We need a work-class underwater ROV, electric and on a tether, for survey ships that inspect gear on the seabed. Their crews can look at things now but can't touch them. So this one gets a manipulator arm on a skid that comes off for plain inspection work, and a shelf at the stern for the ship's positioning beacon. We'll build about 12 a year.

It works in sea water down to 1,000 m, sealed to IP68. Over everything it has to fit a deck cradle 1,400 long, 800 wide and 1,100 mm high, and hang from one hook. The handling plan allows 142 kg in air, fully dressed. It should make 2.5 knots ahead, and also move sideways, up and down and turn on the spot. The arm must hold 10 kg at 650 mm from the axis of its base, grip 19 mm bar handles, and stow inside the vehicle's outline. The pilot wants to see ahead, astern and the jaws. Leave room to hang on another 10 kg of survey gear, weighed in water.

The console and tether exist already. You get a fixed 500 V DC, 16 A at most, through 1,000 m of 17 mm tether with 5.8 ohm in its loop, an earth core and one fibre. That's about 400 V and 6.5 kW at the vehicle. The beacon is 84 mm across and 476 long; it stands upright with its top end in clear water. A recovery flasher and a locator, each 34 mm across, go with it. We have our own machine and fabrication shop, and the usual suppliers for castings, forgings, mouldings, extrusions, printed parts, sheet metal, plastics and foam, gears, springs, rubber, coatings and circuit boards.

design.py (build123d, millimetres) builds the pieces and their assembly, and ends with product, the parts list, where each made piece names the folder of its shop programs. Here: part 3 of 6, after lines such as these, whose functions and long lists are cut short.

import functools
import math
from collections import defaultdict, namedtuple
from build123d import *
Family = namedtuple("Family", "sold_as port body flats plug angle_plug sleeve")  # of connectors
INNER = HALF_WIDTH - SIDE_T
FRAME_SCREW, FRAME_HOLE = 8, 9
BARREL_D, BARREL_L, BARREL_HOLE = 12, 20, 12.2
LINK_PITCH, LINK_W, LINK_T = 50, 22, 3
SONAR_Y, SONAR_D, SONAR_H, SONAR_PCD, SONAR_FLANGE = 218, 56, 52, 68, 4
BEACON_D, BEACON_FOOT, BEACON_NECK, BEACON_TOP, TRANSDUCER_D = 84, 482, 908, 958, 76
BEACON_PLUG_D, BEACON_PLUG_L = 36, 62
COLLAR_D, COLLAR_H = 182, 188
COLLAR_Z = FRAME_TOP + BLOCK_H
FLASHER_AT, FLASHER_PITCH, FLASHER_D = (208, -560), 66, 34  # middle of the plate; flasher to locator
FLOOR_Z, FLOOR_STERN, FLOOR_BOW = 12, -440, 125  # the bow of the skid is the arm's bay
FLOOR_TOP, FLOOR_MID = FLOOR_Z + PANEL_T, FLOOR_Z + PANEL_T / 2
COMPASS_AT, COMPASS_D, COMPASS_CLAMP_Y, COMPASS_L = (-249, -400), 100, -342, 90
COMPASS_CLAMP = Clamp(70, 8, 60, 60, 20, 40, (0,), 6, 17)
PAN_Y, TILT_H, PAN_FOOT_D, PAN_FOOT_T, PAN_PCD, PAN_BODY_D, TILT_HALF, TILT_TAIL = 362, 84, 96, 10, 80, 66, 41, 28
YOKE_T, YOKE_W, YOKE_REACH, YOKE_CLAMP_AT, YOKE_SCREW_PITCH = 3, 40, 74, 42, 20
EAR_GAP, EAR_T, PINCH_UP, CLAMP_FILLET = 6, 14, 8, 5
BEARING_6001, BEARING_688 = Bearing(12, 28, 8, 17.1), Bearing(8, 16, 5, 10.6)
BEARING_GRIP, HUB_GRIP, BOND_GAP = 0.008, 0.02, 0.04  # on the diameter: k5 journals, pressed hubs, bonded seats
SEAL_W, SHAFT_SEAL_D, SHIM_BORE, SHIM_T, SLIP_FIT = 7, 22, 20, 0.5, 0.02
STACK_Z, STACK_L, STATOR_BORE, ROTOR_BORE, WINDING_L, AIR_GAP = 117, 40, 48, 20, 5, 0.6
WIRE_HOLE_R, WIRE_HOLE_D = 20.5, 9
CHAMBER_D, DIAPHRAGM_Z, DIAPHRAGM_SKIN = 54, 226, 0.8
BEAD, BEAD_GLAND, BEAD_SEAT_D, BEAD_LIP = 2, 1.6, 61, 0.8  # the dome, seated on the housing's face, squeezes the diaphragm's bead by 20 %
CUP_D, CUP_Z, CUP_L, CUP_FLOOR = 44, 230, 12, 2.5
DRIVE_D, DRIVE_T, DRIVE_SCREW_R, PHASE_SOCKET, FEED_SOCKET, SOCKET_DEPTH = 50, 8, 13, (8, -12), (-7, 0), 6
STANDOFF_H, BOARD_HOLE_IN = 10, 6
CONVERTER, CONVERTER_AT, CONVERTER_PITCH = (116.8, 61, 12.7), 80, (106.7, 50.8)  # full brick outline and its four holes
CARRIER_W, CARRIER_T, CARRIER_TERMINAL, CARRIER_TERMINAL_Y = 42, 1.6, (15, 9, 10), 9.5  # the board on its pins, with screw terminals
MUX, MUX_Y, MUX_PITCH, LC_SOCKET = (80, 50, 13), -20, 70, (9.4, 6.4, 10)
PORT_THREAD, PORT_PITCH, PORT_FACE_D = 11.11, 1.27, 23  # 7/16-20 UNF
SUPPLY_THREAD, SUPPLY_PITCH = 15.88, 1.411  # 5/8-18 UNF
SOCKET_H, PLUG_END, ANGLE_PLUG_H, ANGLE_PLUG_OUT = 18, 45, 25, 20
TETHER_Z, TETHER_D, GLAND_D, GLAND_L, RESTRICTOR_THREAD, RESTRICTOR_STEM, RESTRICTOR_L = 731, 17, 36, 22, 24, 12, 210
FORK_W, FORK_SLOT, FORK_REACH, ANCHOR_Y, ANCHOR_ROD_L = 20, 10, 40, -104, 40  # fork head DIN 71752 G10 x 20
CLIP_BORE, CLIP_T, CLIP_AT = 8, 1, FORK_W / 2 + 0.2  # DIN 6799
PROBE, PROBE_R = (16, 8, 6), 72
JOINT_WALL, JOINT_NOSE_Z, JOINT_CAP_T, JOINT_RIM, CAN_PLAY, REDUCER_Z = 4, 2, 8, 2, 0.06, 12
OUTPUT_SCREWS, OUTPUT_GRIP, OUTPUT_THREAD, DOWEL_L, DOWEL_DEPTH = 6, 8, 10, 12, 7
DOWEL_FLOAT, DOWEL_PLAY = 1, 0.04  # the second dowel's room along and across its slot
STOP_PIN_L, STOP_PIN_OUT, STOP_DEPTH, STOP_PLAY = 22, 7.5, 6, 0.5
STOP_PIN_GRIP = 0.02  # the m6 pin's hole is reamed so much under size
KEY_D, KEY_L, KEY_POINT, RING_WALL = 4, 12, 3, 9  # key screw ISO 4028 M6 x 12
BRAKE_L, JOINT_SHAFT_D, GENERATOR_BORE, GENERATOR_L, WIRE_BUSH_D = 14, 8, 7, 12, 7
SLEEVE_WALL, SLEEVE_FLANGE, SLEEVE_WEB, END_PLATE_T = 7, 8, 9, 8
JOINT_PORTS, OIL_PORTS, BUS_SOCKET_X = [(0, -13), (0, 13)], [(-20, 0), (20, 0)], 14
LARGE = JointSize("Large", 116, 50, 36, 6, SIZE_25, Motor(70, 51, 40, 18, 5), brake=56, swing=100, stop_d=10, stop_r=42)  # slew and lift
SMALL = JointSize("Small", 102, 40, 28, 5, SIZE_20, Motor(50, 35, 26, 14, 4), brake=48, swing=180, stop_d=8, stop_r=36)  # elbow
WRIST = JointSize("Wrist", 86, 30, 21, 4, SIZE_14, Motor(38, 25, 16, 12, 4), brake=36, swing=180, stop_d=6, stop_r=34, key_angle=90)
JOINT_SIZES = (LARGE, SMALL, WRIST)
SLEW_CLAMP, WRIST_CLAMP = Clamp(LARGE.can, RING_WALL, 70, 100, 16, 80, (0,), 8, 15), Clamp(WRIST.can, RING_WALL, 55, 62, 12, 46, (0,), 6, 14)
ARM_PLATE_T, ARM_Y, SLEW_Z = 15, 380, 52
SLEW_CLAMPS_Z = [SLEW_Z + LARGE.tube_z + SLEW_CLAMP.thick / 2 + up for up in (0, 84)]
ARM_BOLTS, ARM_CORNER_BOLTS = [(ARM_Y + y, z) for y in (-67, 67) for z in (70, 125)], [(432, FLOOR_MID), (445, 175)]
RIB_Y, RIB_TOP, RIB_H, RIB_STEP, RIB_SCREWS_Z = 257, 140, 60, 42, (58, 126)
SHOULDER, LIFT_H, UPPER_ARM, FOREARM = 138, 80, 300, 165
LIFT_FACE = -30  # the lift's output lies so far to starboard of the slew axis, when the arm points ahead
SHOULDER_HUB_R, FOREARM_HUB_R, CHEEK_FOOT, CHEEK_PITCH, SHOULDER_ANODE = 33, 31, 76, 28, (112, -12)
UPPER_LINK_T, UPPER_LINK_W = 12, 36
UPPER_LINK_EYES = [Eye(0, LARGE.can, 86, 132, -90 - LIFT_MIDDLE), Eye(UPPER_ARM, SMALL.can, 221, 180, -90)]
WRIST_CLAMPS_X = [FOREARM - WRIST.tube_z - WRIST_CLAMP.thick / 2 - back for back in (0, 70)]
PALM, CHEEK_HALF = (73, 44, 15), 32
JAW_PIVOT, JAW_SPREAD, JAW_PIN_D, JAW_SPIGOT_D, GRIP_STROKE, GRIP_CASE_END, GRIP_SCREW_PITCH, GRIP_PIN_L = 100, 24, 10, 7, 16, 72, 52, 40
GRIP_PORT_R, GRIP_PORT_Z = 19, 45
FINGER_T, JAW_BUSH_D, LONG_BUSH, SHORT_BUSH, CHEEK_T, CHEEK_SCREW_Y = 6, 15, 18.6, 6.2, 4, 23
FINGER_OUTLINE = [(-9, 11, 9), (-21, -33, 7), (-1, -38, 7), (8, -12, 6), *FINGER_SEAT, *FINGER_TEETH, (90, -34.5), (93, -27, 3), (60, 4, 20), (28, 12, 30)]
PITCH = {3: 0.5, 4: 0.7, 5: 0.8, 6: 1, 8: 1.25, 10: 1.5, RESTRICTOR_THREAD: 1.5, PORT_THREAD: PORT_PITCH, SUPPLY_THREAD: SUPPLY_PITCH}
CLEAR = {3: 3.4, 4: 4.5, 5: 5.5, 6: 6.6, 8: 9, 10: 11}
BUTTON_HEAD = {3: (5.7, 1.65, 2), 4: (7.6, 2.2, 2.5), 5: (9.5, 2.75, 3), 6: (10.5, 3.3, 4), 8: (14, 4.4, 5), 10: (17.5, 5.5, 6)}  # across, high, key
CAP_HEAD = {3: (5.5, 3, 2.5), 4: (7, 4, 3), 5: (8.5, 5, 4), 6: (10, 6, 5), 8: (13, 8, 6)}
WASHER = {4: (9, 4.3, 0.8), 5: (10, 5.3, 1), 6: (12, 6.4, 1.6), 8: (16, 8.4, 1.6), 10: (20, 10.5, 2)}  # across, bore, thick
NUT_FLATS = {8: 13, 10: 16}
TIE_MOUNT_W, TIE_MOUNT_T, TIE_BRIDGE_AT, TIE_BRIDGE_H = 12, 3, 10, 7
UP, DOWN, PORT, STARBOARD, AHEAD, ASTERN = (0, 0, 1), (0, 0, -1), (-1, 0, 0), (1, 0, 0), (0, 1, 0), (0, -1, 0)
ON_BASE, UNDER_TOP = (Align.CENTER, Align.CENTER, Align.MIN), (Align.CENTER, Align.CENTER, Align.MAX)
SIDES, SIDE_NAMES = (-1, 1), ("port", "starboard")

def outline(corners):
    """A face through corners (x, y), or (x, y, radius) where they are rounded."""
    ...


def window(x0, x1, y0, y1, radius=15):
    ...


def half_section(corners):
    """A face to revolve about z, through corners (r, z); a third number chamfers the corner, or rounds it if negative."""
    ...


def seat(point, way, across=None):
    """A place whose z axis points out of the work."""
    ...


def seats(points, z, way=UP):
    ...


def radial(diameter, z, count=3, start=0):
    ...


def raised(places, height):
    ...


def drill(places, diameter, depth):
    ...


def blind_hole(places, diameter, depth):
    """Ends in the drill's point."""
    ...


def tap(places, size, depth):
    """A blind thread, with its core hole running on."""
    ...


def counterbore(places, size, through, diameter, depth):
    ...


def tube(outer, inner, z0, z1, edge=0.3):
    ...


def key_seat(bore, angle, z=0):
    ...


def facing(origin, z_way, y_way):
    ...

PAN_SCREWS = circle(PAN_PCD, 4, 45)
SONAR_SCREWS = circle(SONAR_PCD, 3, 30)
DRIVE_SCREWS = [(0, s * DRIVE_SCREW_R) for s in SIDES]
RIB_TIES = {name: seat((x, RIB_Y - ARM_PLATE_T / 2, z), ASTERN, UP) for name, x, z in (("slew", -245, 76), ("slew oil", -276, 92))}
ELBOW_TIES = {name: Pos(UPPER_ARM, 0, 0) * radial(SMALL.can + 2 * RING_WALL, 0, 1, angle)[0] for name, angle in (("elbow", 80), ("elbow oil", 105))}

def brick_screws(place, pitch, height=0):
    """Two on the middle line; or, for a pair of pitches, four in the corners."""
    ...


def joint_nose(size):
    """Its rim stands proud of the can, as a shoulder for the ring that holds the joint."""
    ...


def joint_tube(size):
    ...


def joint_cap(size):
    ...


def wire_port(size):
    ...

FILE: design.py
def stator_sleeve(size):
    """The motor's housing: its web carries the front bearing, and its flange is centred on the reducer."""
    rim, wall, bore, flange = size.reducer.outside / 2, size.sleeve / 2, size.motor.outside / 2, size.sleeve_z + SLEEVE_FLANGE
    bearing, shoulder, web, recess = (BEARING_688.outside + SLIP_FIT) / 2, BEARING_688.outside / 2 - 1, size.sleeve_z + SLEEVE_WEB, size.sleeve_z + 2
    with BuildPart() as sleeve:
        revolve(half_section([(size.rear_pilot / 2, size.sleeve_z, 0.3), (rim, size.sleeve_z, 0.5), (rim, flange, 0.5), (wall, flange), (wall, size.plate_z, 0.5),
                              (bore, size.plate_z, 0.3), (bore, size.stack_z), (bore - 1, size.stack_z), (bore - 1, web), (bearing, web, 0.3), (bearing, size.bearing_z),
                              (shoulder, size.bearing_z), (shoulder, recess), (size.rear_pilot / 2, recess)]), Axis.Z)
        drill(seats(size.bolt_holes, flange), CLEAR[size.reducer.bolt], SLEEVE_FLANGE)
        tap(seats(size.plate_screws, size.plate_z), 3, 9)
        drill(wire_port(size), WIRE_BUSH_D, SLEEVE_WALL + 1)  # phase leads and oil
    return sleeve.part


def end_plate(size):
    rim, pilot, bearing, shoulder = size.sleeve / 2, size.motor.outside / 2 - 0.02, (BEARING_688.outside + SLIP_FIT) / 2, BEARING_688.outside / 2 - 1
    face, floor = size.plate_z - 1.5, size.plate_z + BEARING_688.width + 0.1  # the shaft's end play
    with BuildPart() as plate:
        revolve(half_section([(bearing, face, 0.3), (pilot, face, 0.3), (pilot, size.plate_z), (rim, size.plate_z, 0.5), (rim, size.brake_z, 0.5),
                              (shoulder, size.brake_z), (shoulder, floor), (bearing, floor)]), Axis.Z)
        drill(seats(size.plate_screws, size.brake_z), CLEAR[3], END_PLATE_T)
        drill(seats(size.brake_screws, size.brake_z), 3, size.brake_z - face)  # M3
    return plate.part


def joint_shaft(size):
    nose, journal, tail = (GENERATOR_BORE + HUB_GRIP) / 2, (JOINT_SHAFT_D + BEARING_GRIP) / 2, (JOINT_SHAFT_D - BOND_GAP) / 2
    rotor, stop, rotor_end = (size.motor.bore - BOND_GAP) / 2, size.stack_z - 2, size.stack_z + size.motor.stack + 2
    start, web, end = size.sleeve_z - GENERATOR_L, size.sleeve_z + SLEEVE_WEB, size.servo_z - 3.5
    with BuildPart() as shaft:
        revolve(half_section([(0, start), (nose, start, 0.5), (nose, size.sleeve_z), (journal, size.sleeve_z, 0.2), (journal, web), (5, web), (5, stop - 2), (rotor + 1.5, stop - 2),
                              (rotor + 1.5, stop), (rotor, stop), (rotor, rotor_end, 0.5), (5, rotor_end), (5, size.plate_z), (journal, size.plate_z), (journal, size.brake_z - 2),
                              (tail, size.brake_z), (tail, end, 0.4), (0, end)]), Axis.Z)
    return shaft.part


def make_large_joint_nose():
    return joint_nose(LARGE)


def make_small_joint_nose():
    return joint_nose(SMALL)


def make_wrist_joint_nose():
    return joint_nose(WRIST)


def make_large_joint_tube():
    return joint_tube(LARGE)


def make_small_joint_tube():
    return joint_tube(SMALL)


def make_wrist_joint_tube():
    return joint_tube(WRIST)


def make_large_joint_cap():
    return joint_cap(LARGE)


def make_small_joint_cap():
    return joint_cap(SMALL)


def make_wrist_joint_cap():
    return joint_cap(WRIST)


def make_large_stator_sleeve():
    return stator_sleeve(LARGE)


def make_small_stator_sleeve():
    return stator_sleeve(SMALL)


def make_wrist_stator_sleeve():
    return stator_sleeve(WRIST)


def make_large_end_plate():
    return end_plate(LARGE)


def make_small_end_plate():
    return end_plate(SMALL)


def make_wrist_end_plate():
    return end_plate(WRIST)


def make_large_joint_shaft():
    return joint_shaft(LARGE)


def make_small_joint_shaft():
    return joint_shaft(SMALL)


def make_wrist_joint_shaft():
    return joint_shaft(WRIST)

def dowel_slot(size):
    """Points at the round dowel hole: its flanks clock the plate and pass torque, and its length takes up the scatter of the dowels' distance."""
    with BuildSketch() as slot:
        with Locations(size.dowels[1]):
            SlotOverall(size.screw + DOWEL_FLOAT, size.screw + DOWEL_PLAY, rotation=90)
    return slot.sketch


def output_face(size):
    """Holes for screws, dowels and stop pin in a plate whose face z = 0 lies on a joint's output."""
    counterbore(seats(size.output_holes, ARM_PLATE_T), size.screw, ARM_PLATE_T, CAP_HEAD[size.screw][0] + 1, ARM_PLATE_T - OUTPUT_GRIP)
    blind_hole(seats(size.dowels[:1], 0, DOWN), size.screw, DOWEL_DEPTH)  # H7
    extrude(dowel_slot(size), DOWEL_DEPTH, mode=Mode.SUBTRACT)
    drill(seats([(size.stop_r, 0)], ARM_PLATE_T), size.stop_d - STOP_PIN_GRIP, ARM_PLATE_T)


def make_arm_base():
    aft, bow, foot, top = RIB_Y - 11, ARM_BOLTS[-1][0] + 13, RIB_STEP + 2, SLEW_CLAMPS_Z[1] + 14
    clamp_bolts = [(ARM_Y + s * SLEW_CLAMP.pitch / 2, z) for s in SIDES for z in SLEW_CLAMPS_Z]
    with BuildPart() as base:
        extrude(outline([(aft, foot, 2), (400, foot + 12, 15), (420, 10, 8), (446, 10, 8), (bow, 56, 20), (bow, top, 10), (326, top, 8), (300, RIB_TOP, 20), (aft, RIB_TOP, 2)]), ARM_PLATE_T)
        for sizes in ((332, 430, 106, 158), (274, 300, 68, 120)):
            extrude(window(*sizes, 10), ARM_PLATE_T, mode=Mode.SUBTRACT)
        drill(seats(ARM_BOLTS + ARM_CORNER_BOLTS, ARM_PLATE_T), 8, ARM_PLATE_T)  # M8
        counterbore(seats(clamp_bolts + [(RIB_Y, z) for z in RIB_SCREWS_Z], 0, DOWN), 8, ARM_PLATE_T, 14, 8.5)
    return base.part


RIB_PLACE = facing((0, RIB_Y, 0), ASTERN, UP)


def make_arm_rib():
    """Runs across the skid, and takes the moment that the arm puts on its base when it reaches to the side."""
    base = ARM_PLATE_T - INNER
    with BuildPart() as rib:
        extrude(outline([(-INNER, FLOOR_Z), (INNER, FLOOR_Z), (INNER, FLOOR_TOP), (base + 72, RIB_H, 40), (base + 22, RIB_TOP, 6), (base, RIB_TOP), (base, RIB_STEP, 1.5),
                         (-INNER, RIB_STEP)]), ARM_PLATE_T / 2, both=True)
        tap([seat((s * INNER, FLOOR_MID, 0), (s, 0, 0)) for s in SIDES] + [seat((base, z, 0), PORT) for z in RIB_SCREWS_Z], 8, 16)
        drill([RIB_PLACE.inverse() * place for place in RIB_TIES.values()], 4, ARM_PLATE_T)  # M4
    return rib.part


def make_backing_plate():
    (y0, z0), (y1, z1) = ARM_BOLTS[0], ARM_BOLTS[-1]
    with BuildPart() as plate:
        extrude(window(y0 - 12, y1 + 12, z0 - 12, z1 + 12, 8), LINK_T)
        drill(seats(ARM_BOLTS, LINK_T), CLEAR[8], LINK_T)
    return plate.part


CHEEK_SCREWS = [(SHOULDER + k * CHEEK_PITCH, -LIFT_FACE - ARM_PLATE_T / 2) for k in (-1, 0, 1)]


def make_shoulder_base():
    """Hangs under the slew's output."""
    hub, end = SHOULDER_HUB_R, SHOULDER + CHEEK_FOOT / 2 + 2
    with BuildPart() as base:
        extrude(outline([(-hub, -hub, hub - 2), (SHOULDER - 16, -hub, 30), (end, 10, 6), (end, hub, 4), (-hub, hub, hub - 2)]), ARM_PLATE_T)
        output_face(LARGE)
        counterbore(seats(CHEEK_SCREWS, ARM_PLATE_T), 8, ARM_PLATE_T, 14, 8.5)
        drill(seats([SHOULDER_ANODE], ARM_PLATE_T), 6, ARM_PLATE_T)  # M6, for an anode
    return base.part


def make_shoulder_cheek():
    """Its foot, at +x, stands on the shoulder base."""
    hub, half = SHOULDER_HUB_R, CHEEK_FOOT / 2
    with BuildPart() as cheek:
        extrude(outline([(-hub, -hub, hub - 2), (LIFT_H, -half, 1), (LIFT_H, half, 1), (-hub, hub, hub - 2)]), ARM_PLATE_T)
        output_face(LARGE)
        tap([seat((LIFT_H, x - SHOULDER, ARM_PLATE_T / 2), STARBOARD) for x, _ in CHEEK_SCREWS], 8, 18)
    return cheek.part


UPPER_LINK_PINCHES = [seat((eye.pinch_x, UPPER_LINK_W / 2, 0), AHEAD) for eye in UPPER_LINK_EYES]
UPPER_LINK_KEYS = [Pos(eye.x, 0, 0) * key_seat(eye.bore, eye.key)[0] for eye in UPPER_LINK_EYES]


def make_upper_link():
    with BuildPart() as link:
        with BuildSketch() as face:
            Rectangle(UPPER_ARM, UPPER_LINK_W, align=(Align.MIN, Align.CENTER))
            for eye in UPPER_LINK_EYES:
                with Locations((eye.x, 0)):
                    Circle(eye.bore / 2 + RING_WALL)
            fillet([v for v in face.vertices() if abs(v.Y) > 1], 15)
            for eye in UPPER_LINK_EYES:
                with Locations((eye.x, 0)):
                    Circle(eye.bore / 2, mode=Mode.SUBTRACT)
                with Locations(((eye.x + eye.slit_end) / 2, 0)):
                    SlotOverall(abs(eye.slit_end - eye.x), EAR_GAP, mode=Mode.SUBTRACT)
        extrude(amount=UPPER_LINK_T / 2, both=True)
        drill(UPPER_LINK_PINCHES, 6, UPPER_LINK_W)  # M6
        drill(UPPER_LINK_PINCHES, CLEAR[6], UPPER_LINK_W / 2)
        drill(UPPER_LINK_KEYS, 6, RING_WALL + 1)  # M6
        drill(ELBOW_TIES.values(), 4, RING_WALL + 1)  # M4
    return link.part


def make_forearm_link():
    hub, (front, rear) = FOREARM_HUB_R, WRIST_CLAMPS_X
    with BuildPart() as link:
        extrude(outline([(-hub, -hub, hub - 2), (front + 8, -hub, 3), (front + 8, hub, 3), (-hub, hub, hub - 2)]), ARM_PLATE_T)
        extrude(window(rear + 12, front - 12, -17, 17, 10), ARM_PLATE_T, mode=Mode.SUBTRACT)
        output_face(SMALL)
        counterbore(seats([(x, s * WRIST_CLAMP.pitch / 2) for x in WRIST_CLAMPS_X for s in SIDES], 0, DOWN), 6, ARM_PLATE_T, 11, 6.5)
    return link.part


def make_palm():
    width, depth, thick = PALM
    with BuildPart() as palm:
        extrude(window(-CHEEK_HALF, width - CHEEK_HALF, -depth / 2, depth / 2, 3), thick)
        output_face(WRIST)
        drill(seats([(s * GRIP_SCREW_PITCH / 2, 0) for s in SIDES], thick), 5, thick)  # M5
        tap([seat((sx * CHEEK_SCREW_Y, sy * depth / 2, thick / 2), (0, sy, 0)) for sx in SIDES for sy in SIDES], 6, 10)
    return palm.part


FINGER_SLOT = Vector(-GRIP_STROKE / 2, -JAW_SPREAD)
CHEEK_HOLES, JAW_PIVOTS = [(PALM[2] / 2, s * CHEEK_SCREW_Y) for s in SIDES], [(JAW_PIVOT, s * JAW_SPREAD) for s in SIDES]


def make_gripper_cheek():
    """It covers an end of the grip pin over the whole stroke."""
    half = [(0, CHEEK_HALF, 2), (JAW_PIVOT + 10, CHEEK_HALF + 2, 9)]
    with BuildPart() as cheek:
        extrude(outline(half + [(x, -y, r) for x, y, r in half[::-1]]), CHEEK_T)
        extrude(window(PALM[2] + 10, GRIP_CASE_END, -18, 18, 10), CHEEK_T, mode=Mode.SUBTRACT)
        drill(seats(CHEEK_HOLES, CHEEK_T), CLEAR[6], CHEEK_T)
        drill(seats(JAW_PIVOTS, CHEEK_T), JAW_SPIGOT_D, CHEEK_T)  # H7
    return cheek.part


def make_finger():
    with BuildPart() as finger:
        with BuildSketch():
            add(outline(FINGER_OUTLINE))
            Circle(JAW_PIN_D / 2, mode=Mode.SUBTRACT)  # H7
            with Locations(FINGER_SLOT):
                SlotCenterToCenter(4, 6.3, rotation=math.degrees(math.atan2(FINGER_SLOT.Y, FINGER_SLOT.X)), mode=Mode.SUBTRACT)
        extrude(amount=FINGER_T / 2, both=True)
    return finger.part


def make_jaw_pin():
    journal, stub, half = JAW_PIN_D / 2 - 0.03, JAW_SPIGOT_D / 2 - 0.015, PALM[1] / 2
    end = half + CHEEK_T - 0.5
    with BuildPart() as pin:
        revolve(half_section([(0, -end), (stub, -end, 0.3), (stub, -half), (journal, -half), (journal, half), (stub, half), (stub, end, 0.3), (0, end)]), Axis.Z)
        tap([seat((0, 0, s * end), (0, 0, s)) for s in SIDES], 4, 12)
    return pin.part


def make_long_jaw_bush():
    return tube(JAW_BUSH_D, JAW_PIN_D + 0.2, 0, LONG_BUSH)


def make_short_jaw_bush():
    return tube(JAW_BUSH_D, JAW_PIN_D + 0.2, 0, SHORT_BUSH)


# ======== Bought parts

def hexagon(flats, z):
    with BuildSketch(Plane.XY.offset(z)) as face:
        RegularPolygon(flats / 2, 6, major_radius=False)
    return face.sketch


def make_button_screw(size, length):
    across, high, key = BUTTON_HEAD[size]
    with BuildPart() as screw:
        revolve(half_section([(0, -length), (size / 2, -length, 0.1 * size), (size / 2, 0), (across / 2, 0), (across / 2, 0.35 * high, -0.5 * high), (0.25 * across, high), (0, high)]), Axis.Z)
        extrude(hexagon(key, high), -0.6 * high, mode=Mode.SUBTRACT)
    return screw.part


def make_cap_screw(size, length):
    across, high, key = CAP_HEAD[size]
    with BuildPart() as screw:
        revolve(half_section([(0, -length), (size / 2, -length, 0.1 * size), (size / 2, 0), (across / 2, 0), (across / 2, high, 0.08 * size), (0, high)]), Axis.Z)
        extrude(hexagon(key, high), -0.55 * high, mode=Mode.SUBTRACT)
    return screw.part


def make_key_screw():
    with BuildPart() as screw:
        revolve(half_section([(0, -KEY_L), (KEY_D / 2, -KEY_L, 0.3), (KEY_D / 2, KEY_POINT - KEY_L), (3, KEY_POINT - KEY_L, 0.5), (3, 0), (0, 0)]), Axis.Z)
        extrude(hexagon(3, 0), -3.5, mode=Mode.SUBTRACT)
    return screw.part


def make_anchor_fork():
    """Its shank stands on z = 0, and its pin lies along x."""
    with BuildPart() as fork:
        Cylinder(FORK_W / 2 - 1, 15, align=ON_BASE)
        with Locations((0, 0, 15)):
            Box(FORK_W, FORK_W, FORK_REACH - 3, align=ON_BASE)
        with Locations((0, 0, FORK_REACH - FORK_W)):
            Box(FORK_SLOT, FORK_W, FORK_REACH, align=ON_BASE, mode=Mode.SUBTRACT)
        drill([seat((0, 0, 0), DOWN)], 10, FORK_REACH - FORK_W)
        drill([seat((FORK_W / 2, 0, FORK_REACH), STARBOARD)], FORK_SLOT, FORK_W)
    return fork.part


def make_anchor_pin():
    shank, root, half, near, far = FORK_SLOT / 2 - 0.03, CLIP_BORE / 2, FORK_W / 2, -CLIP_AT, -CLIP_AT - CLIP_T - 0.05
    with BuildPart() as pin:
        revolve(half_section([(0, half + 2), (7, half + 2, 0.5), (7, half), (shank, half), (shank, near), (root, near), (root, far), (shank, far),
                              (shank, near - 4, 0.5), (0, near - 4)]), Axis.Z)
    return pin.part


def make_anchor_clip():
    with BuildPart() as clip:
        add(tube(2 * CLIP_BORE, CLIP_BORE, 0, CLIP_T))
        with Locations((CLIP_BORE, 0)):
            Box(2 * CLIP_BORE, CLIP_BORE - 1, CLIP_T, align=ON_BASE, mode=Mode.SUBTRACT)
    return clip.part


def make_nut(size, height, collar=0):
    with BuildPart() as nut:
        extrude(hexagon(NUT_FLATS[size], 0), height)
        if collar:  # holds the nylon insert
            Cylinder(NUT_FLATS[size] / 2 - 0.6, height + collar, align=ON_BASE)
        Hole(size / 2)
    return nut.part


def make_dome_nut():
    with BuildPart() as nut:
        extrude(hexagon(NUT_FLATS[8], 0), 6.4)
        revolve(half_section([(0, 0), (6.15, 0), (6.15, 16, -5.9), (0, 16)]), Axis.Z)
        drill([seat((0, 0, 0), DOWN)], 8, 9.6)
    return nut.part


def make_barrel_nut():
    with BuildPart() as barrel:
        Cylinder(BARREL_D / 2, BARREL_L)
        Cylinder(FRAME_SCREW / 2, BARREL_D, rotation=(0, 90, 0), mode=Mode.SUBTRACT)
        with Locations((0, 0, BARREL_L / 2)):
            Box(BARREL_D, 1.5, 3, mode=Mode.SUBTRACT)
    return barrel.part


def make_ring(outer, inner, height):
    with BuildPart() as ring:
        Cylinder(outer / 2, height, align=ON_BASE)
        Hole(inner / 2)
    return ring.part


def make_pin(diameter, length, align=ON_BASE):
    with BuildPart() as pin:
        Cylinder(diameter / 2, length, align=align)
        chamfer(pin.edges().filter_by(GeomType.CIRCLE), 0.25)
    return pin.part


def make_o_ring(bore, cord):
    # Drawn as sold, not squeezed
    with BuildPart() as ring:
        Torus((bore + cord) / 2, cord / 2)
    return ring.part


def make_eye_bolt():
    """DIN 580 M10."""
    with BuildPart() as bolt:
        revolve(half_section([(0, -17), (5, -17, 1), (5, 0), (12.5, 0), (12.5, 4), (8, 8), (0, 8)]), Axis.Z)
        with Locations((0, 0, 23)):
            Torus(17.5, 5, rotation=(90, 0, 0))
    return bolt.part


def make_shaft_seal(shaft, outer):
    """The open side, with the garter spring, faces the oil at +z."""
    r, rim = shaft / 2, outer / 2
    with BuildPart() as seal:
        revolve(half_section([(r + 1.5, 0), (rim, 0, 0.4), (rim, SEAL_W, 0.4), (rim - 1.3, SEAL_W), (rim - 1.3, 2), (r + 2.3, 2), (r + 2.3, SEAL_W - 0.4), (r + 1.6, SEAL_W - 0.4), (r, 5), (r + 1.4, 2)]), Axis.Z)
    return seal.part


def make_stator(motor):
    iron, coil, gap, stack, winding = motor.outside / 2 - 0.02, motor.outside / 2 - 2, motor.gap_d / 2, motor.stack, motor.winding
    with BuildPart() as stator:
        revolve(half_section([(gap, 0), (gap + 1, 0), (gap + 1, -winding, 1), (coil, -winding, 1), (coil, 0), (iron, 0), (iron, stack), (coil, stack),
                              (coil, stack + winding, 1), (gap + 1, stack + winding, 1), (gap + 1, stack), (gap, stack)]), Axis.Z)
        with PolarLocations(gap, 18):  # slot mouths
            Box(1.6, 1.2, stack, align=ON_BASE, mode=Mode.SUBTRACT)
    return stator.part


def make_rotor(motor):
    rim, length = motor.gap_d / 2 - AIR_GAP, motor.stack + 4
    with BuildPart() as rotor:
        with Locations((0, 0, motor.stack / 2)):
            Cylinder(rim, length)
            Cylinder(motor.bore / 2, length, mode=Mode.SUBTRACT)
            with PolarLocations(rim, 10):  # between the magnets
                Box(4, 0.5, length, mode=Mode.SUBTRACT)
    return rotor.part


def potted_drive(diameter, screws, sockets):
    """A potted disc; each of its sockets has a place, a width and a length."""
    with BuildPart() as drive:
        Cylinder(diameter / 2, DRIVE_T, align=ON_BASE)
        drill(seats(screws, DRIVE_T), CLEAR[3], DRIVE_T)
        for place, *sizes in sockets:
            with Locations(place):
                Box(*sizes, SOCKET_DEPTH, align=UNDER_TOP, mode=Mode.SUBTRACT)
    return drive.part


def make_servo_drive(size):
    phases, brake = seats([(size.socket_r, 0), (-size.socket_r, 0)], 0, DOWN)
    return potted_drive(size.sleeve, size.brake_screws, [(phases, 4.4, 9), (brake, 4.8, 6.2), *[(Pos(s * BUS_SOCKET_X, 0, DRIVE_T), 7, 6.5) for s in SIDES]])


def make_thruster_drive():
    with BuildPart() as drive:
        add(potted_drive(DRIVE_D, DRIVE_SCREWS, [(Pos(*PHASE_SOCKET, DRIVE_T), 4.4, 13.4), (Pos(*FEED_SOCKET, DRIVE_T), 7.4, 7.4)]))
        drill(seats([(s * (WIRE_HOLE_R + 1), 0) for s in SIDES], DRIVE_T), WIRE_HOLE_D + 2, DRIVE_T)  # notches for the phase leads and the earth post
    return drive.part


def make_diaphragm():
    """It rolls between the dome's wall and the cup, and seals by the bead on its rim."""
    skin, rim, wall, cup, head, crest = DIAPHRAGM_SKIN, BEAD_SEAT_D / 2 - 0.25, CHAMBER_D / 2, CUP_D / 2, CUP_Z - DIAPHRAGM_Z, 12
    with BuildPart() as diaphragm:
        revolve(half_section([(rim, 0, -0.9), (rim, BEAD, -0.9), (rim - BEAD, BEAD, -0.9), (rim - BEAD, skin), (wall, skin), (wall, crest, -2.4), (cup, crest, -2.4), (cup, head, -1.5),
                              (0, head), (0, head - skin), (cup + skin, head - skin, -2.3), (cup + skin, crest - skin, -1.6), (wall - skin, crest - skin, -1.6), (wall - skin, 0)]), Axis.Z)
    return diaphragm.part


def make_reducer_case(size):
    rim, pilot, rear, bore = size.reducer.outside / 2, size.reducer.pilot / 2 - 0.02, size.rear_pilot / 2 - 0.02, size.reducer.spline / 2 + 0.05
    with BuildPart() as case:
        revolve(half_section([(bore, REDUCER_Z), (pilot, REDUCER_Z, 0.5), (pilot, size.flange_z), (rim, size.flange_z, 0.5), (rim, size.sleeve_z, 0.5), (rear, size.sleeve_z),
                              (rear, size.sleeve_z + 1.5, 0.3), (bore, size.sleeve_z + 1.5)]), Axis.Z)
        drill(seats(size.bolt_holes, size.sleeve_z), CLEAR[size.reducer.bolt], size.reducer.flange)
    return case.part


def make_reducer_output(size):
    """The output flange with its flexspline."""
    rim, spline, cup = size.output / 2, size.reducer.spline / 2, size.sleeve_z - 2 * GENERATOR_L
    with BuildPart() as output:
        revolve(half_section([(0, 0), (rim, 0, 1), (rim, REDUCER_Z), (spline, REDUCER_Z), (spline, size.sleeve_z), (spline - 1, size.sleeve_z), (spline - 1, cup), (0, cup)]), Axis.Z)
        drill(seats(size.output_holes, 0, DOWN), size.screw, OUTPUT_THREAD)
        drill(seats(size.dowels, 0, DOWN), size.screw, DOWEL_L / 2)
    return output.part


def make_wave_generator(size):
    return tube(size.reducer.spline - 2.1, GENERATOR_BORE, size.sleeve_z - GENERATOR_L, size.sleeve_z)


def make_brake(size):
    with BuildPart() as brake:
        Cylinder(size.brake / 2, BRAKE_L, align=ON_BASE)
        Hole(7.1)
        drill(seats(size.brake_screws, BRAKE_L), CLEAR[3], BRAKE_L)
    return brake.part


def make_wire_bush():
    shank, bore = (WIRE_BUSH_D - BOND_GAP) / 2, WIRE_BUSH_D / 2 - 0.75
    with BuildPart() as bush:
        revolve(half_section([(bore, 1 - SLEEVE_WALL), (shank, 1 - SLEEVE_WALL), (shank, 0), (shank + 0.75, 0), (shank + 0.75, 1), (bore, 1, 0.6)]), Axis.Z)
    return bush.part


GRIP_OIL_PORTS = radial(2 * GRIP_PORT_R, GRIP_PORT_Z, 2, 90)  # hose and bleed


def make_grip_actuator():
    with BuildPart() as case:
        revolve(half_section([(0, 0), (20, 0), (20, GRIP_CASE_END - PALM[2], 2), (8.05, GRIP_CASE_END - PALM[2]), (8.05, 20), (0, 20)]), Axis.Z)
        extrude(window(-CHEEK_HALF, CHEEK_HALF, -9, 9, 5), 5)
        drill(seats([(s * GRIP_SCREW_PITCH / 2, 0) for s in SIDES], 5), CLEAR[5], 5)
        drill(raised(GRIP_OIL_PORTS, 2), 14, 2)
        drill(GRIP_OIL_PORTS, 6, 10)  # M6
    return case.part


def make_grip_rod():
    pin = JAW_PIVOT + FINGER_SLOT.X - PALM[2]
    with BuildPart() as rod:
        revolve(half_section([(0, 20), (8, 20), (8, pin + 8, 1), (0, pin + 8)]), Axis.Z)
        with Locations((0, 0, pin)):
            Box(20, FINGER_T + 0.6, 36, mode=Mode.SUBTRACT)
            Cylinder(3, 20, rotation=(90, 0, 0), mode=Mode.SUBTRACT)
    return rod.part


def make_bulkhead_connector(family, stem):
    port, body = family.port / 2, family.body / 2
    with BuildPart() as connector:
        revolve(half_section([(0, -stem), (port, -stem, 0.7), (port, 0), (body, 0), (body, SOCKET_H, 0.7), (0, SOCKET_H)]), Axis.Z)
        extrude(hexagon(family.flats, 0), 5)
    return connector.part


def make_cable_plug(family):
    body = family.body / 2
    with BuildPart() as plug:
        revolve(half_section([(body, 6), (body + 3, 6, 0.8), (body + 3, 32, 2), (body - 1, 32), (0.6 * body, PLUG_END), (0, PLUG_END), (0, SOCKET_H), (body, SOCKET_H)]), Axis.Z)
    return plug.part


def make_angle_plug(family):
    body = family.body / 2
    with BuildPart() as plug:
        revolve(half_section([(body, 6), (body + 2.5, 6, 0.8), (body + 2.5, ANGLE_PLUG_H + 7, 1), (0, ANGLE_PLUG_H + 7), (0, SOCKET_H), (body, SOCKET_H)]), Axis.Z)
        with Locations(seat((0, 0, ANGLE_PLUG_H), STARBOARD)):
            Cylinder(5, ANGLE_PLUG_OUT, align=ON_BASE)
    return plug.part


def make_port_fitting(thread, stem, flats, height, socket=0, spout=0):
    """A plug, valve or sensor that screws into a port; an elbow has a spout along x."""
    with BuildPart() as fitting:
        revolve(half_section([(0, -stem), (thread / 2, -stem, 0.6), (thread / 2, 0), (flats / 2 - 0.5, 0), (flats / 2 - 0.5, height, 0.8), (0, height)]), Axis.Z)
        extrude(hexagon(flats, 0), 4)
        if socket:
            drill(seats([(0, 0)], height), socket, height - 2)
        if spout:
            with Locations(seat((0, 0, height - 5), STARBOARD)):
                Cylinder(3.5, spout, align=ON_BASE)
    return fitting.part


def make_bend_restrictor():
    stem, gland = RESTRICTOR_THREAD / 2, GLAND_D / 2
    with BuildPart() as boot:
        revolve(half_section([(0, -RESTRICTOR_STEM), (stem, -RESTRICTOR_STEM, 1), (stem, 0), (gland, 0), (gland, GLAND_L), (TETHER_D / 2 + 1, RESTRICTOR_L), (0, RESTRICTOR_L)]), Axis.Z)
    return boot.part


def make_standoff():
    with BuildPart() as standoff:
        extrude(hexagon(5.5, 0), STANDOFF_H)
        Cylinder(1.5, 6, align=UNDER_TOP)
        drill(seats([(0, 0)], STANDOFF_H), 3, 7)
    return standoff.part


def make_brick(size, pitch):
    """A potted module with its fixing holes."""
    with BuildPart() as brick:
        extrude(window(-size[0] / 2, size[0] / 2, -size[1] / 2, size[1] / 2, 3), size[2])
        drill(brick_screws(Location(), pitch, size[2]), CLEAR[3], size[2])
    return brick.part


def make_converter_carrier():
    """The wires enter its two terminal blocks from the sides."""
    with BuildPart() as carrier:
        Box(CONVERTER[0], CARRIER_W, CARRIER_T, align=ON_BASE)
        with Locations(*[(0, s * CARRIER_TERMINAL_Y, CARRIER_T) for s in SIDES]):
            Box(*CARRIER_TERMINAL, align=ON_BASE)
    return carrier.part


MUX_SOCKET = seat((20, -MUX[1] / 2, 8), ASTERN, STARBOARD)


def make_multiplexer():
    with BuildPart() as multiplexer:
        add(make_brick(MUX, MUX_PITCH))
        with Locations(MUX_SOCKET):
            Box(*LC_SOCKET, align=UNDER_TOP, mode=Mode.SUBTRACT)
    return multiplexer.part


def make_tie_mount():
    half = TIE_MOUNT_W / 2
    with BuildPart() as mount:
        extrude(window(-half, TIE_BRIDGE_AT, -half, half, 3), TIE_MOUNT_T)
        with Locations((TIE_BRIDGE_AT, 0, 0)):
            Box(10, TIE_MOUNT_W, TIE_BRIDGE_H, align=ON_BASE)
            Box(6, TIE_MOUNT_W, TIE_BRIDGE_H - 2.5, align=ON_BASE, mode=Mode.SUBTRACT)
        Hole(CLEAR[4] / 2)
    return mount.part


def make_leak_probe():
    with BuildPart() as probe:
        Box(*PROBE, align=ON_BASE)
    return probe.part


def make_lead_weight(length, width, thick, pitch):
    with BuildPart() as weight:
        extrude(window(-length / 2, length / 2, -width / 2, width / 2, 6), thick)
        drill(seats([(s * pitch / 2, 0) for s in SIDES], thick), CLEAR[8], thick)
    return weight.part


def make_beacon():
    r, head, flange = BEACON_D / 2, TRANSDUCER_D / 2, COLLAR_Z + COLLAR_H
    ribs = [corner for z in (BEACON_FOOT + 10, BEACON_FOOT + 22) for corner in ((r, z), (r - 2, z), (r - 2, z + 4), (r, z + 4))]
    with BuildPart() as beacon:
        revolve(half_section([(0, BEACON_FOOT - 30), (12, BEACON_FOOT - 30, 1), (12, BEACON_FOOT), (r, BEACON_FOOT, 3), *ribs, (r, flange), (r + 8, flange), (r + 8, flange + 4, 1), (r, flange + 4),
                              (r, BEACON_NECK, 3), (head, BEACON_NECK), (head, BEACON_TOP, -3), (0, BEACON_TOP)]), Axis.Z)
    return beacon.part


def make_beacon_plug():
    with BuildPart() as plug:
        revolve(half_section([(12, 0), (BEACON_PLUG_D / 2, 0, 2), (BEACON_PLUG_D / 2, -BEACON_PLUG_L, 3), (0, -BEACON_PLUG_L), (0, -25), (12, -25)]), Axis.Z)
        with PolarLocations(BEACON_PLUG_D / 2 + 1, 10):  # finger flutes
            Cylinder(2.2, BEACON_PLUG_L, align=UNDER_TOP, mode=Mode.SUBTRACT)
    return plug.part


def make_flasher():
    with BuildPart() as body:
        revolve(half_section([(0, 0), (FLASHER_D / 2, 0, 1), (FLASHER_D / 2, 75), (22, 125, -40), (22, 141), (0, 141)]), Axis.Z)
    return body.part


def make_flasher_lens():
    ribs = [corner for z in (150, 160, 170) for corner in ((24, z), (21, z + 2), (21, z + 4), (24, z + 6))]
    with BuildPart() as lens:
        revolve(half_section([(0, 141), (24, 141, 1), *ribs, (24, 180), (19, 184), (19, 193), (20.5, 193, 0.5), (20.5, 197, 0.5), (18.5, 197), (18, 215, -10), (0, 215)]), Axis.Z)
    return lens.part


def make_locator_cap():
    with BuildPart() as cap:
        revolve(half_section([(0, 52), (19, 52, 1), (19, 66, 2), (9, 66), (9, 78, 2), (0, 78)]), Axis.Z)
    return cap.part


def make_compass():
    with BuildPart() as compass:
        Sphere(COMPASS_D / 2)
        Cylinder(COMPASS_CLAMP.bore / 2, COMPASS_L, align=ON_BASE)
        chamfer(compass.edges().sort_by(Axis.Z)[-1], 2)
    return compass.part


def make_lens_housing(diameter, length, bezel, bezel_l, glass):
    """A camera or lamp that looks along +z from z = 0, with a recess for its port."""
    step = [(diameter / 2, -bezel_l), (bezel / 2, -bezel_l, 0.8)]
    with BuildPart() as housing:
        revolve(half_section([(0, -length), (diameter / 2, -length, -6), *step, (bezel / 2, 0, 1.5), (glass / 2, 0, 1), (glass / 2, -8), (0, -8)]), Axis.Z)
    return housing.part


def make_pan_foot():
    with BuildPart() as foot:
        revolve(half_section([(0, 0), (PAN_FOOT_D / 2, 0), (PAN_FOOT_D / 2, PAN_FOOT_T, 1), (30, PAN_FOOT_T), (30, 24, 1), (12, 24), (12, 60), (0, 60)]), Axis.Z)
        drill(seats(PAN_SCREWS, PAN_FOOT_T), 6, PAN_FOOT_T)  # M6
    return foot.part


def make_pan_body():
    with BuildPart() as body:
        with Locations((0, 0, 24.5)):
            Cylinder(PAN_BODY_D / 2 - 2, TILT_H - 24.5, align=ON_BASE)
        with Locations((0, 0, TILT_H)):
            Cylinder(PAN_BODY_D / 2, 2 * TILT_HALF - 13, rotation=(0, 90, 0))
            Cylinder(10.05, 2 * TILT_HALF, rotation=(0, 90, 0), mode=Mode.SUBTRACT)
        Cylinder(12.05, 60, align=ON_BASE, mode=Mode.SUBTRACT)
    return body.part


def make_tilt_shaft():
    """Along z, with a flange at each end; a camera's lead leaves the tail of each flange."""
    with BuildPart() as shaft:
        Cylinder(10, 2 * TILT_HALF)
        for z in (-TILT_HALF, TILT_HALF - 6):
            extrude(Pos(0, 0, z) * outline([(-18, 18, 16), (-18, -10, 10), (-8, -TILT_TAIL, 3), (8, -TILT_TAIL, 3), (18, -10, 10), (18, 18, 16)]), 6)
        drill([seat((sx * YOKE_SCREW_PITCH / 2, 0, sz * TILT_HALF), (0, 0, sz)) for sx in SIDES for sz in SIDES], 5, 6)
    return shaft.part


def make_port_glass(optic):
    return make_pin(optic.glass, 5)


def make_sonar():
    with BuildPart() as sonar:
        r = SONAR_D / 2
        revolve(half_section([(0, 0), (SONAR_PCD / 2 + 5, 0), (SONAR_PCD / 2 + 5, SONAR_FLANGE, 0.5), (r, SONAR_FLANGE), (r, 28, 1), (r - 3, 28), (r - 3, SONAR_H, -14), (0, SONAR_H)]), Axis.Z)
        drill(seats(SONAR_SCREWS, SONAR_FLANGE), CLEAR[4], SONAR_FLANGE)
    return sonar.part


def make_countersunk_screw(length):
    with BuildPart() as screw:
        revolve(half_section([(0, -length), (2, -length, 0.4), (2, -2.48), (4.48, 0), (0, 0)]), Axis.Z)
        extrude(hexagon(2.5, 0), -1.6, mode=Mode.SUBTRACT)
    return screw.part


def make_inner_ring(bearing):
    return make_ring(bearing.split, bearing.bore, bearing.width)


def make_outer_ring(bearing):
    r, inner = bearing.outside / 2, bearing.split / 2 + 0.02
    with BuildPart() as ring:
        revolve(half_section([(inner, 0), (r, 0, 0.3), (r, bearing.width, 0.3), (inner, bearing.width)]), Axis.Z)
    return ring.part


# ======== Parts lists

ALUMINIUM, SHEET_ALUMINIUM, STAINLESS, ACETAL = "aluminium 6061-T6", "aluminium 5052-H32", "stainless steel 316", "acetal (POM)"
WHITE, BLACK, CHARCOAL, RED, ANODISED, BRIGHT = "#e6e8d8 plastic", "#17181a plastic", "#2b2e30 plastic", "#d8321f plastic", "#1b1c1e hard anodised", "stainless steel"


def in_all_sizes(*pieces):
    return [f"{size.name} {piece}" for piece in pieces for size in JOINT_SIZES]


MADE = {
    ("PP", WHITE): ["Side frame", "Lower deck", "Stern bracket", "Shelf", "Skid side", "Skid floor", "Bottle saddle", "Stern camera saddle", "Flasher plate"],
    ("HDPE", CHARCOAL): ["Fender deck", "Beacon block", "Beacon block cap", "Compensator saddle", "Pod hanger", "Pod strap"],
    ("HDPE", BLACK): ["Head clamp", "Bottle yoke", "Compensator yoke", "Stern camera yoke"],
    ("foam", "#f7d417 paint"): ["Float"],
    ("foam", "#232628 paint"): ["Beacon collar", "Skid foam"],
    (ACETAL, BLACK): ["Arm camera clamp", "Diaphragm stop", "Compass clamp", "Camera clamp", "Thruster dome", "Compensator body", "Compensator piston", "Compensator cap"],
    (ACETAL, "white plastic"): ["Lamp clamp", "Diaphragm cup", "Tray guide", "Long jaw bush", "Short jaw bush"],
    ("PA12", BLACK): ["Nozzle"],
    ("PA12", "#a9adb0 plastic"): ["Propeller"],
    (STAINLESS, BRIGHT): ["Link plate", "Lift plate", "Lift foot", "Guard plate", "Guard rail", "Guard hoop", "Hoop leg", "Hoop ring", "Flasher post", "Tie rod",
                          "Camera yoke", "Thruster shaft", *in_all_sizes("joint shaft"), "Backing plate", "Finger", "Gripper cheek", "Compensator spring", "Diaphragm spring",
                          "Lift gusset", "Arm camera bracket"],
    ("phosphor bronze", "bronze"): ["Jaw pin"],
    (ALUMINIUM, ANODISED): ["Float pillar", "Lift beam", "Bottle tube", "Bottle cover", "Bottle head", "Output cone", "Motor tube", "Tail housing", "Tether pot", "Tether pot cap",
                            "Tether post", *in_all_sizes("joint nose", "joint tube", "joint cap"), "Slew clamp", "Wrist clamp", "Arm base", "Arm rib", "Shoulder base",
                            "Shoulder cheek", "Upper link", "Forearm link", "Palm", "Thruster clamp", "Thruster strap"],
    (ALUMINIUM, "#55595c hard anodised"): ["Pod tube", "Pod cap", "Pod bow cap"],
    (ALUMINIUM, "aluminium"): ["Spinner", "Cold plate", *in_all_sizes("stator sleeve", "end plate")],
    (SHEET_ALUMINIUM, ANODISED): ["Thruster bracket", "Bracket gusset"],
    (SHEET_ALUMINIUM, "aluminium"): ["Pod tray"],
    ("FR4", "green"): ["Control board", "Power board"],
}


def thread(male, size, start, end, pitch=None):
    return {"male": male, "d": size, "pitch": pitch or PITCH[size], "from": list(start), "to": list(end)}


def axial_thread(male, size, z0, z1, pitch=None):
    return thread(male, size, (0, 0, z0), (0, 0, z1), pitch)


def unit(name, material, finish, grams, *threads):
    return {"bought": name, "material": material, "finish": finish, "grams": grams, **({"threads": list(threads)} if threads else {})}


def a4(name):
    """Class A4-80. Screws in metal get thread locker, those in plastics none."""
    return {"bought": name, "material": STAINLESS, "finish": BRIGHT}


BUTTON_SCREWS = [(3, 6), (4, 6), (4, 8), (4, 12), (4, 16), (4, 20), (5, 8), (5, 14), (5, 16), (5, 25), (5, 35), (5, 40), (6, 10), (6, 12), (6, 20), (6, 25), (6, 30), (6, 35),
                 (6, 40), (6, 50), (6, 60), (8, 30), (8, 40), (8, 60), (10, 20), (10, 60)]
CAP_SCREWS = [(3, 12), (3, 16), (3, 20), (3, 30), (4, 16), (5, 16), (5, 20), (5, 70), (6, 16), (6, 20), (6, 40), (8, 20), (8, 140)]
PROPELLER_MOTOR = "frameless brushless motor 70 x 40, bore 20, 2.8 N m, 2800 rpm, 400 V, with an earth lead welded to its core"
PAN_TILT = "oil-filled pan and tilt actuator, two 24 V worm gearmotors of 6 N m with position sensors, slip rings for 24 V, two video pairs and RS-485, 1000 m"
GRIP_ACTUATOR = f"oil-filled linear actuator 48 V, self-locking screw, 2 kN, stroke {GRIP_STROKE}, CAN, two M6 ports for pressure compensation, 1000 m"
POD_CONVERTER, ARM_CONVERTER = (f"isolated DC converter 300 to 600 V in, {volts} V out, 300 W, current limited, reinforced insulation, full brick with its maker's screw terminal carrier"
                                for volts in (24, 48))
FLASHER = "subsea xenon flasher with its own cells, 1000 m"
LOCATOR = "water-activated locator pinger with its own cell"
BEACON = "acoustic positioning beacon 24 V, 84 x 476"
# Each voltage has connectors of its own size, so that no plug fits a socket of another
SUPPLY_LINE = Family("wet-mate power connector 5/8-18, two contacts and a leading earth pin, 600 V 25 A", SUPPLY_THREAD, 22, 24, "Supply plug", None, RED)
DRIVE_LINE = Family("wet-mate connector 7/16-20, four contacts and a leading earth pin, 600 V 10 A", PORT_THREAD, 16, 19, "Cable plug", "Power angle plug", RED)
INSTRUMENT_LINE = Family("wet-mate micro connector 7/16-20, eight contacts, 300 V 5 A", PORT_THREAD, 14, 17, "Instrument plug", "Instrument angle plug", BLACK)
ARM_LINE = Family("wet-mate micro connector 7/16-20, four contacts, 300 V 10 A", PORT_THREAD, 12, 17, "Arm plug", "Angle plug", BLACK)
FIBRE_LINE = Family("dry-mate optical connector 5/8-18, one fibre", SUPPLY_THREAD, 10, 22, "Fibre plug", None, BLACK)
CONNECTORS = {  # family and stem
    "Supply connector": (SUPPLY_LINE, 12), "Pod supply connector": (SUPPLY_LINE, 29),
    "Bulkhead connector": (DRIVE_LINE, 12), "Pod connector": (DRIVE_LINE, 29),
    "Instrument connector": (INSTRUMENT_LINE, 29),
    "Arm connector": (ARM_LINE, 10), "Bottle connector": (ARM_LINE, 29),
    "Fibre connector": (FIBRE_LINE, 12), "Pod fibre connector": (FIBRE_LINE, 29),
}

def sleeve_thread(male, family):
    return axial_thread(male, family.body, 6, SOCKET_H, 1.5)


BOUGHT = {
    **{f"Button screw M{d}x{length}": a4(f"ISO7380 M{d}x{length}") for d, length in BUTTON_SCREWS},
    **{f"Cap screw M{d}x{length}": a4(f"ISO4762 M{d}x{length}") for d, length in CAP_SCREWS},
    **{f"Washer M{d}": a4(f"ISO7089 M{d}") for d in WASHER},
    **{f"Countersunk screw M4x{length}": a4(f"ISO10642 M4x{length}") for length in (10, 12)},
    "Key screw": unit("set screw with dog point ISO4028 M6x12, A4", STAINLESS, BRIGHT, 2, axial_thread(True, 6, 0, KEY_POINT - KEY_L)),
    "Lock nut": a4("ISO7040 M8"),
    "Thin nut": a4("ISO4035 M8"),
    "Dome nut": a4("DIN1587 M8"),
    "Anchor nut": a4("ISO4032 M10"),
    "Anchor rod": a4(f"ROD M10x{ANCHOR_ROD_L}"),
    "Anchor fork": unit("fork head DIN71752 G10 x 20, A4", STAINLESS, BRIGHT, 75, axial_thread(False, 10, 0, FORK_REACH - FORK_W)),
    "Anchor pin": unit("grooved clevis pin 10 x 24, A4", STAINLESS, BRIGHT, 17),
    "Anchor clip": a4(f"DIN6799 {CLIP_BORE}"),
    "Drive pin": a4("ISO2338 3x24"),
    "Grip pin": a4(f"ISO2338 6x{GRIP_PIN_L}"),
    "Barrel nut": unit("cross dowel barrel nut M8, 12 x 20, slotted, A4", STAINLESS, BRIGHT, 14, thread(False, 8, (-BARREL_D / 2, 0, 0), (BARREL_D / 2, 0, 0))),
    "Large washer": unit("large washer ISO7093 M8, 24 x 2, A4", STAINLESS, BRIGHT, 6),
    "Toothed washer": unit("serrated lock washer DIN6798 A 5.3, A4", STAINLESS, BRIGHT, 0.3),
    "Float washer": unit("penny washer M10, 40 x 2, A4", STAINLESS, BRIGHT, 18),
    "Eye bolt": unit("eye bolt DIN580 M10, A4", STAINLESS, BRIGHT, 110, axial_thread(True, 10, 0, -17)),
    "Standoff": unit("male-female hexagon standoff M3 x 10 + 6, brass", "brass", "brass", 2, axial_thread(True, 3, 0, -6), axial_thread(False, 3, STANDOFF_H, STANDOFF_H - 7)),
    "Shaft bearing inner": {"bought": "BEARING 6001"},  # open, clearance class C3
    "Shaft bearing outer": {"bought": "BEARING 6001"},
    "Tail bearing inner": {"bought": "BEARING 688"},
    "Tail bearing outer": {"bought": "BEARING 688"},
    "Can O ring": {"bought": "ORING 66x2", "material": "rubber NBR"},
    "Pod O ring": {"bought": "ORING 150x3.53", "material": "rubber NBR"},
    "Bottle O ring": {"bought": "ORING 96x2", "material": "rubber NBR"},
    "Piston O ring": {"bought": "ORING 76x2", "material": "rubber NBR"},
    "Encoder magnet": {"bought": "MAGNET 6x2.5"},
    "Propeller shaft seal": unit("rotary shaft seal 12 x 22 x 7, type A, nbr, stainless spring", "rubber NBR", "black rubber", 4),
    "Wear sleeve": unit("ground zirconia shaft sleeve 10 x 12 x 20", "ceramic", "white plastic", 4),
    "Shim ring": unit("shim ring 20 x 28 x 0.5, steel, DIN 988", "steel strip, cold rolled", "steel", 1.2),
    "Wire bush": unit("flanged insulating bush 7 x 5.5 x 7", "PVC", "white plastic", 0.3),
    "Diaphragm": unit("rolling diaphragm 54 x 44 with a 2 mm rim bead, nbr", "rubber NBR", "black rubber", 9),
    "Thruster stator": unit(PROPELLER_MOTOR, "laminated silicon steel", "copper", 620),
    "Thruster rotor": unit(PROPELLER_MOTOR, "steel ring with neodymium magnets", "nickel", 440),
    "Thruster drive": unit("potted sensorless motor drive 350 to 600 V, 6 A, CAN, coasts above 580 V, two Micro-Fit sockets, motor earth pin on its metal base, pressure tolerant", "epoxy", "green", 45),
    "Grip actuator": unit(GRIP_ACTUATOR, "aluminium", ANODISED, 260, *[thread(False, 6, (0, s * GRIP_PORT_R, GRIP_PORT_Z), (0, s * (GRIP_PORT_R - 10), GRIP_PORT_Z)) for s in SIDES]),
    "Grip rod": unit(GRIP_ACTUATOR, STAINLESS, BRIGHT, 85),
    **{name: unit(f"{family.sold_as}: bulkhead with face seal, stem {stem}", STAINLESS, BRIGHT, round(family.port * (25 + stem) / 11),
                  axial_thread(True, family.port, 0, -stem), sleeve_thread(True, family)) for name, (family, stem) in CONNECTORS.items()},
    **{name: unit(f"{family.sold_as}: {form} cable plug with locking sleeve", "polyurethane", family.sleeve, 1.5 * family.body, sleeve_thread(False, family))
       for family, _ in CONNECTORS.values() for name, form in ((family.plug, "straight"), (family.angle_plug, "right-angle")) if name},
    "Beacon plug": unit("wet-mate cable plug with large locking sleeve", "acetal", "#e8381f plastic", 70, axial_thread(False, 24, 0, -25)),
    "Vent plug": unit("relief valve and vacuum test plug 7/16-20 with seal", STAINLESS, BRIGHT, 22, axial_thread(True, PORT_THREAD, 0, -12)),
    "Depth sensor": unit("pressure sensor 100 bar, 7/16-20 with seal, 0.5 to 4.5 V", STAINLESS, BRIGHT, 45, axial_thread(True, PORT_THREAD, 0, -25)),
    "Fill valve": unit("oil fill coupling 7/16-20 with check valve", STAINLESS, BRIGHT, 50, axial_thread(True, PORT_THREAD, 0, -12)),
    "Hose elbow": unit("swivel hose elbow 7/16-20 for 6 mm hose", STAINLESS, BRIGHT, 30, axial_thread(True, PORT_THREAD, 0, -12)),
    "Oil elbow": unit("swivel hose elbow M6 for 6 mm hose", STAINLESS, BRIGHT, 12, axial_thread(True, 6, 0, -8)),
    "Oil nipple": unit("straight hose nipple M6 for 6 mm hose", STAINLESS, BRIGHT, 8, axial_thread(True, 6, 0, -8)),
    "Oil plug": unit("screw plug M6 with seal", STAINLESS, BRIGHT, 5, axial_thread(True, 6, 0, -8)),
    "Oil valve": unit("flush oil fill valve M6 with ball check valve, seal and screw cap", STAINLESS, BRIGHT, 5, axial_thread(True, 6, 0, -8)),
    "Bend restrictor": unit("tether termination M24 x 1.5: stainless gland, aramid potted in a cone, 15 kN, moulded bend restrictor", "polyurethane", "#e8a020 plastic", 260,
                            axial_thread(True, RESTRICTOR_THREAD, 0, -RESTRICTOR_STEM)),
    "Terminal block": unit("push-in terminal block 800 V 41 A, 6 mm2, four ways, two of them bridged for earth", "nylon", "grey plastic", 25),
    "Pod converter": unit(POD_CONVERTER, "aluminium", "aluminium", 240),
    "Pod converter carrier": unit(POD_CONVERTER, "FR4", "green", 25),
    "Arm converter": unit(ARM_CONVERTER, "aluminium", "aluminium", 240),
    "Arm converter carrier": unit(ARM_CONVERTER, "FR4", "green", 25),
    "Brake chopper": unit("brake chopper with its own resistor, on at 540 V, 4 A, 500 J a pulse, baseplate cooled", "aluminium", "aluminium", 110),
    "CAN repeater": unit("potted CAN repeater, 5 kV reinforced isolation, fed with 48 V, with a leak input", "epoxy", "green", 60),
    "Multiplexer": unit("fibre multiplexer 24 V 6 W, four video channels and serial data, LC socket", "aluminium", "blue paint", 110),
    "Tie mount": unit("screw-on cable tie mount M4, 21 x 12, nylon", "nylon", BLACK, 1),
    "Leak probe": unit("self-adhesive leak probe", "epoxy", "blue plastic", 2),
    "Anode": unit("zinc disc anode 26 x 12", "zinc", "zinc", 42),
    "Trim weight": unit("lead trim weight 120 x 40 x 12", "lead", "dark grey paint", 630),
    "Ballast block": unit("lead ballast block 150 x 40 x 40", "lead", "dark grey paint", 2650),
    "Beacon": unit(BEACON, "aluminium", ANODISED, 4200, axial_thread(True, 24, BEACON_FOOT - 5, BEACON_FOOT - 30)),
    "Beacon ring": unit(BEACON, STAINLESS, BRIGHT, 15),  # retains the transducer
    "Flasher": unit(FLASHER, "aluminium", ANODISED, 380),
    "Flasher lens": unit(FLASHER, "PC", "#e4e8ea plastic", 90),
    "Locator": unit(LOCATOR, "aluminium", "white paint", 130),
    "Locator cap": unit(LOCATOR, "polyurethane", BLACK, 25),
    "Compass": unit("heading and attitude sensor 24 V in a domed housing, RS-485, 1000 m", "PVC", "#8f918c plastic", 750),
    "Sonar": unit("scanning sonar 24 V 4 W, RS-485, 1000 m", "aluminium", ANODISED, 330),
    "Pan foot": unit(PAN_TILT, "aluminium", ANODISED, 400, *[thread(False, 6, (x, y, 0), (x, y, PAN_FOOT_T)) for x, y in PAN_SCREWS]),
    "Pan body": unit(PAN_TILT, "aluminium", ANODISED, 1200),
    "Tilt shaft": unit(PAN_TILT, STAINLESS, BRIGHT, 300, *[thread(False, 5, (sx * YOKE_SCREW_PITCH / 2, 0, sz * TILT_HALF), (sx * YOKE_SCREW_PITCH / 2, 0, sz * (TILT_HALF - 6))) for sx in SIDES for sz in SIDES]),
}
for optic, sold_as, body_finish, body_grams in (("Zoom camera", "colour zoom camera 24 V 4 W, zoom and focus by RS-485, 1000 m", ANODISED, 420), ("Night camera", "low-light monochrome camera 24 V 3 W, 1000 m", ANODISED, 380),
                                                ("Stern camera", "wide-angle camera with ring light 24 V 10 W, 1000 m", "#55595c hard anodised", 1100),
                                                ("Arm camera", "camera with a 120 degree field and ring light 24 V 6 W, 1000 m", ANODISED, 170), ("Lamp", "subsea LED lamp 24 V 40 W, 1000 m", "white paint", 480)):
    BOUGHT[optic] = unit(sold_as, "aluminium", body_finish, body_grams)
    BOUGHT[f"{optic} port"] = unit(sold_as, "glass", "clear" if optic == "Lamp" else "#101416 plastic", 25)
BOUGHT["Stern camera ring"] = unit(BOUGHT["Stern camera"]["bought"], STAINLESS, BRIGHT, 50)  # retains the port


def joint_units(size, motor_torque, brake_torque, amps, grams):
    """What is bought for a joint of that size; grams of stator, rotor, drive, brake, reducer case, output and wave generator."""
    motor = f"frameless torque motor {size.motor.outside} x {size.motor.stack}, bore {size.motor.bore}, {motor_torque} N m, 48 V"
    reducer = f"strain wave reducer, {size.reducer.ratio} to 1, {size.reducer.sold_as}, stainless output on a crossed roller bearing"
    brake = f"spring-applied multi-disc friction brake for running in oil, {brake_torque} N m, 48 V, bore 8, {size.brake} x {BRAKE_L}"
    servo = f"potted servo drive 48 V {amps} A with batteryless multi-turn absolute encoder, brake output and keyed sockets, CAN, pressure tolerant"
    units = {
        "stator": unit(motor, "laminated silicon steel", "copper", grams[0]),
        "rotor": unit(motor, "steel ring with neodymium magnets", "nickel", grams[1]),
        "servo drive": unit(servo, "epoxy", "green", grams[2]),
        "brake": unit(brake, "steel", "blackened steel", grams[3]),
        "brake hub": unit(brake, "steel", "steel", 6),
        "reducer case": unit(reducer, "alloy steel", "grey steel", grams[4]),
        "reducer output": unit(reducer, STAINLESS, BRIGHT, grams[5], *[thread(False, size.screw, (x, y, 0), (x, y, OUTPUT_THREAD)) for x, y in size.output_holes]),
        "wave generator": unit(reducer, "alloy steel", "bright steel", grams[6]),
        "reducer screw": {"bought": f"ISO4762 M{size.reducer.bolt}x{size.reducer.bolt_l}", "material": "alloy steel", "finish": "blackened steel"},  # class 12.9, in oil
        "dowel": a4(f"ISO2338 {size.screw}x{DOWEL_L}"),
        "stop pin": a4(f"ISO2338 {size.stop_d}x{STOP_PIN_L}"),
        "shaft seal": unit(f"rotary shaft seal {size.output} x {size.seal} x {SEAL_W}, type A, nbr", "rubber NBR", "black rubber", 0.3 * size.output),
        "O ring": {"bought": f"ORING {size.bore - 4}x2", "material": "rubber NBR"},
    }
    return {f"{size.name} {piece}": entry for piece, entry in units.items()}


# Each brake holds its joint's load, and slips under its reducer's peak torque
BOUGHT |= joint_units(LARGE, 1.25, 0.9, 12, (270, 112, 85, 190, 950, 610, 120))
BOUGHT |= joint_units(SMALL, 0.42, 0.45, 10, (105, 45, 50, 135, 680, 340, 70))
BOUGHT |= joint_units(WRIST, 0.2, 0.15, 5, (55, 28, 35, 70, 430, 120, 30))


# ======== Assembly

PLACES, BODIES = defaultdict(list), defaultdict(list, frame=[])
JOINS, JOINTS, DRIVES, COUPLES, LOOPS, SPRINGS, STOPS, TOOLS = [], [], [], [], [], [], [], []
ENDS, TIES, ARM_JOINTS = {}, {}, {}
ArmJoint = namedtuple("ArmJoint", "size frame nose can roles")


def numbers(vector):
    return [round(v, 9) + 0.0 for v in vector]
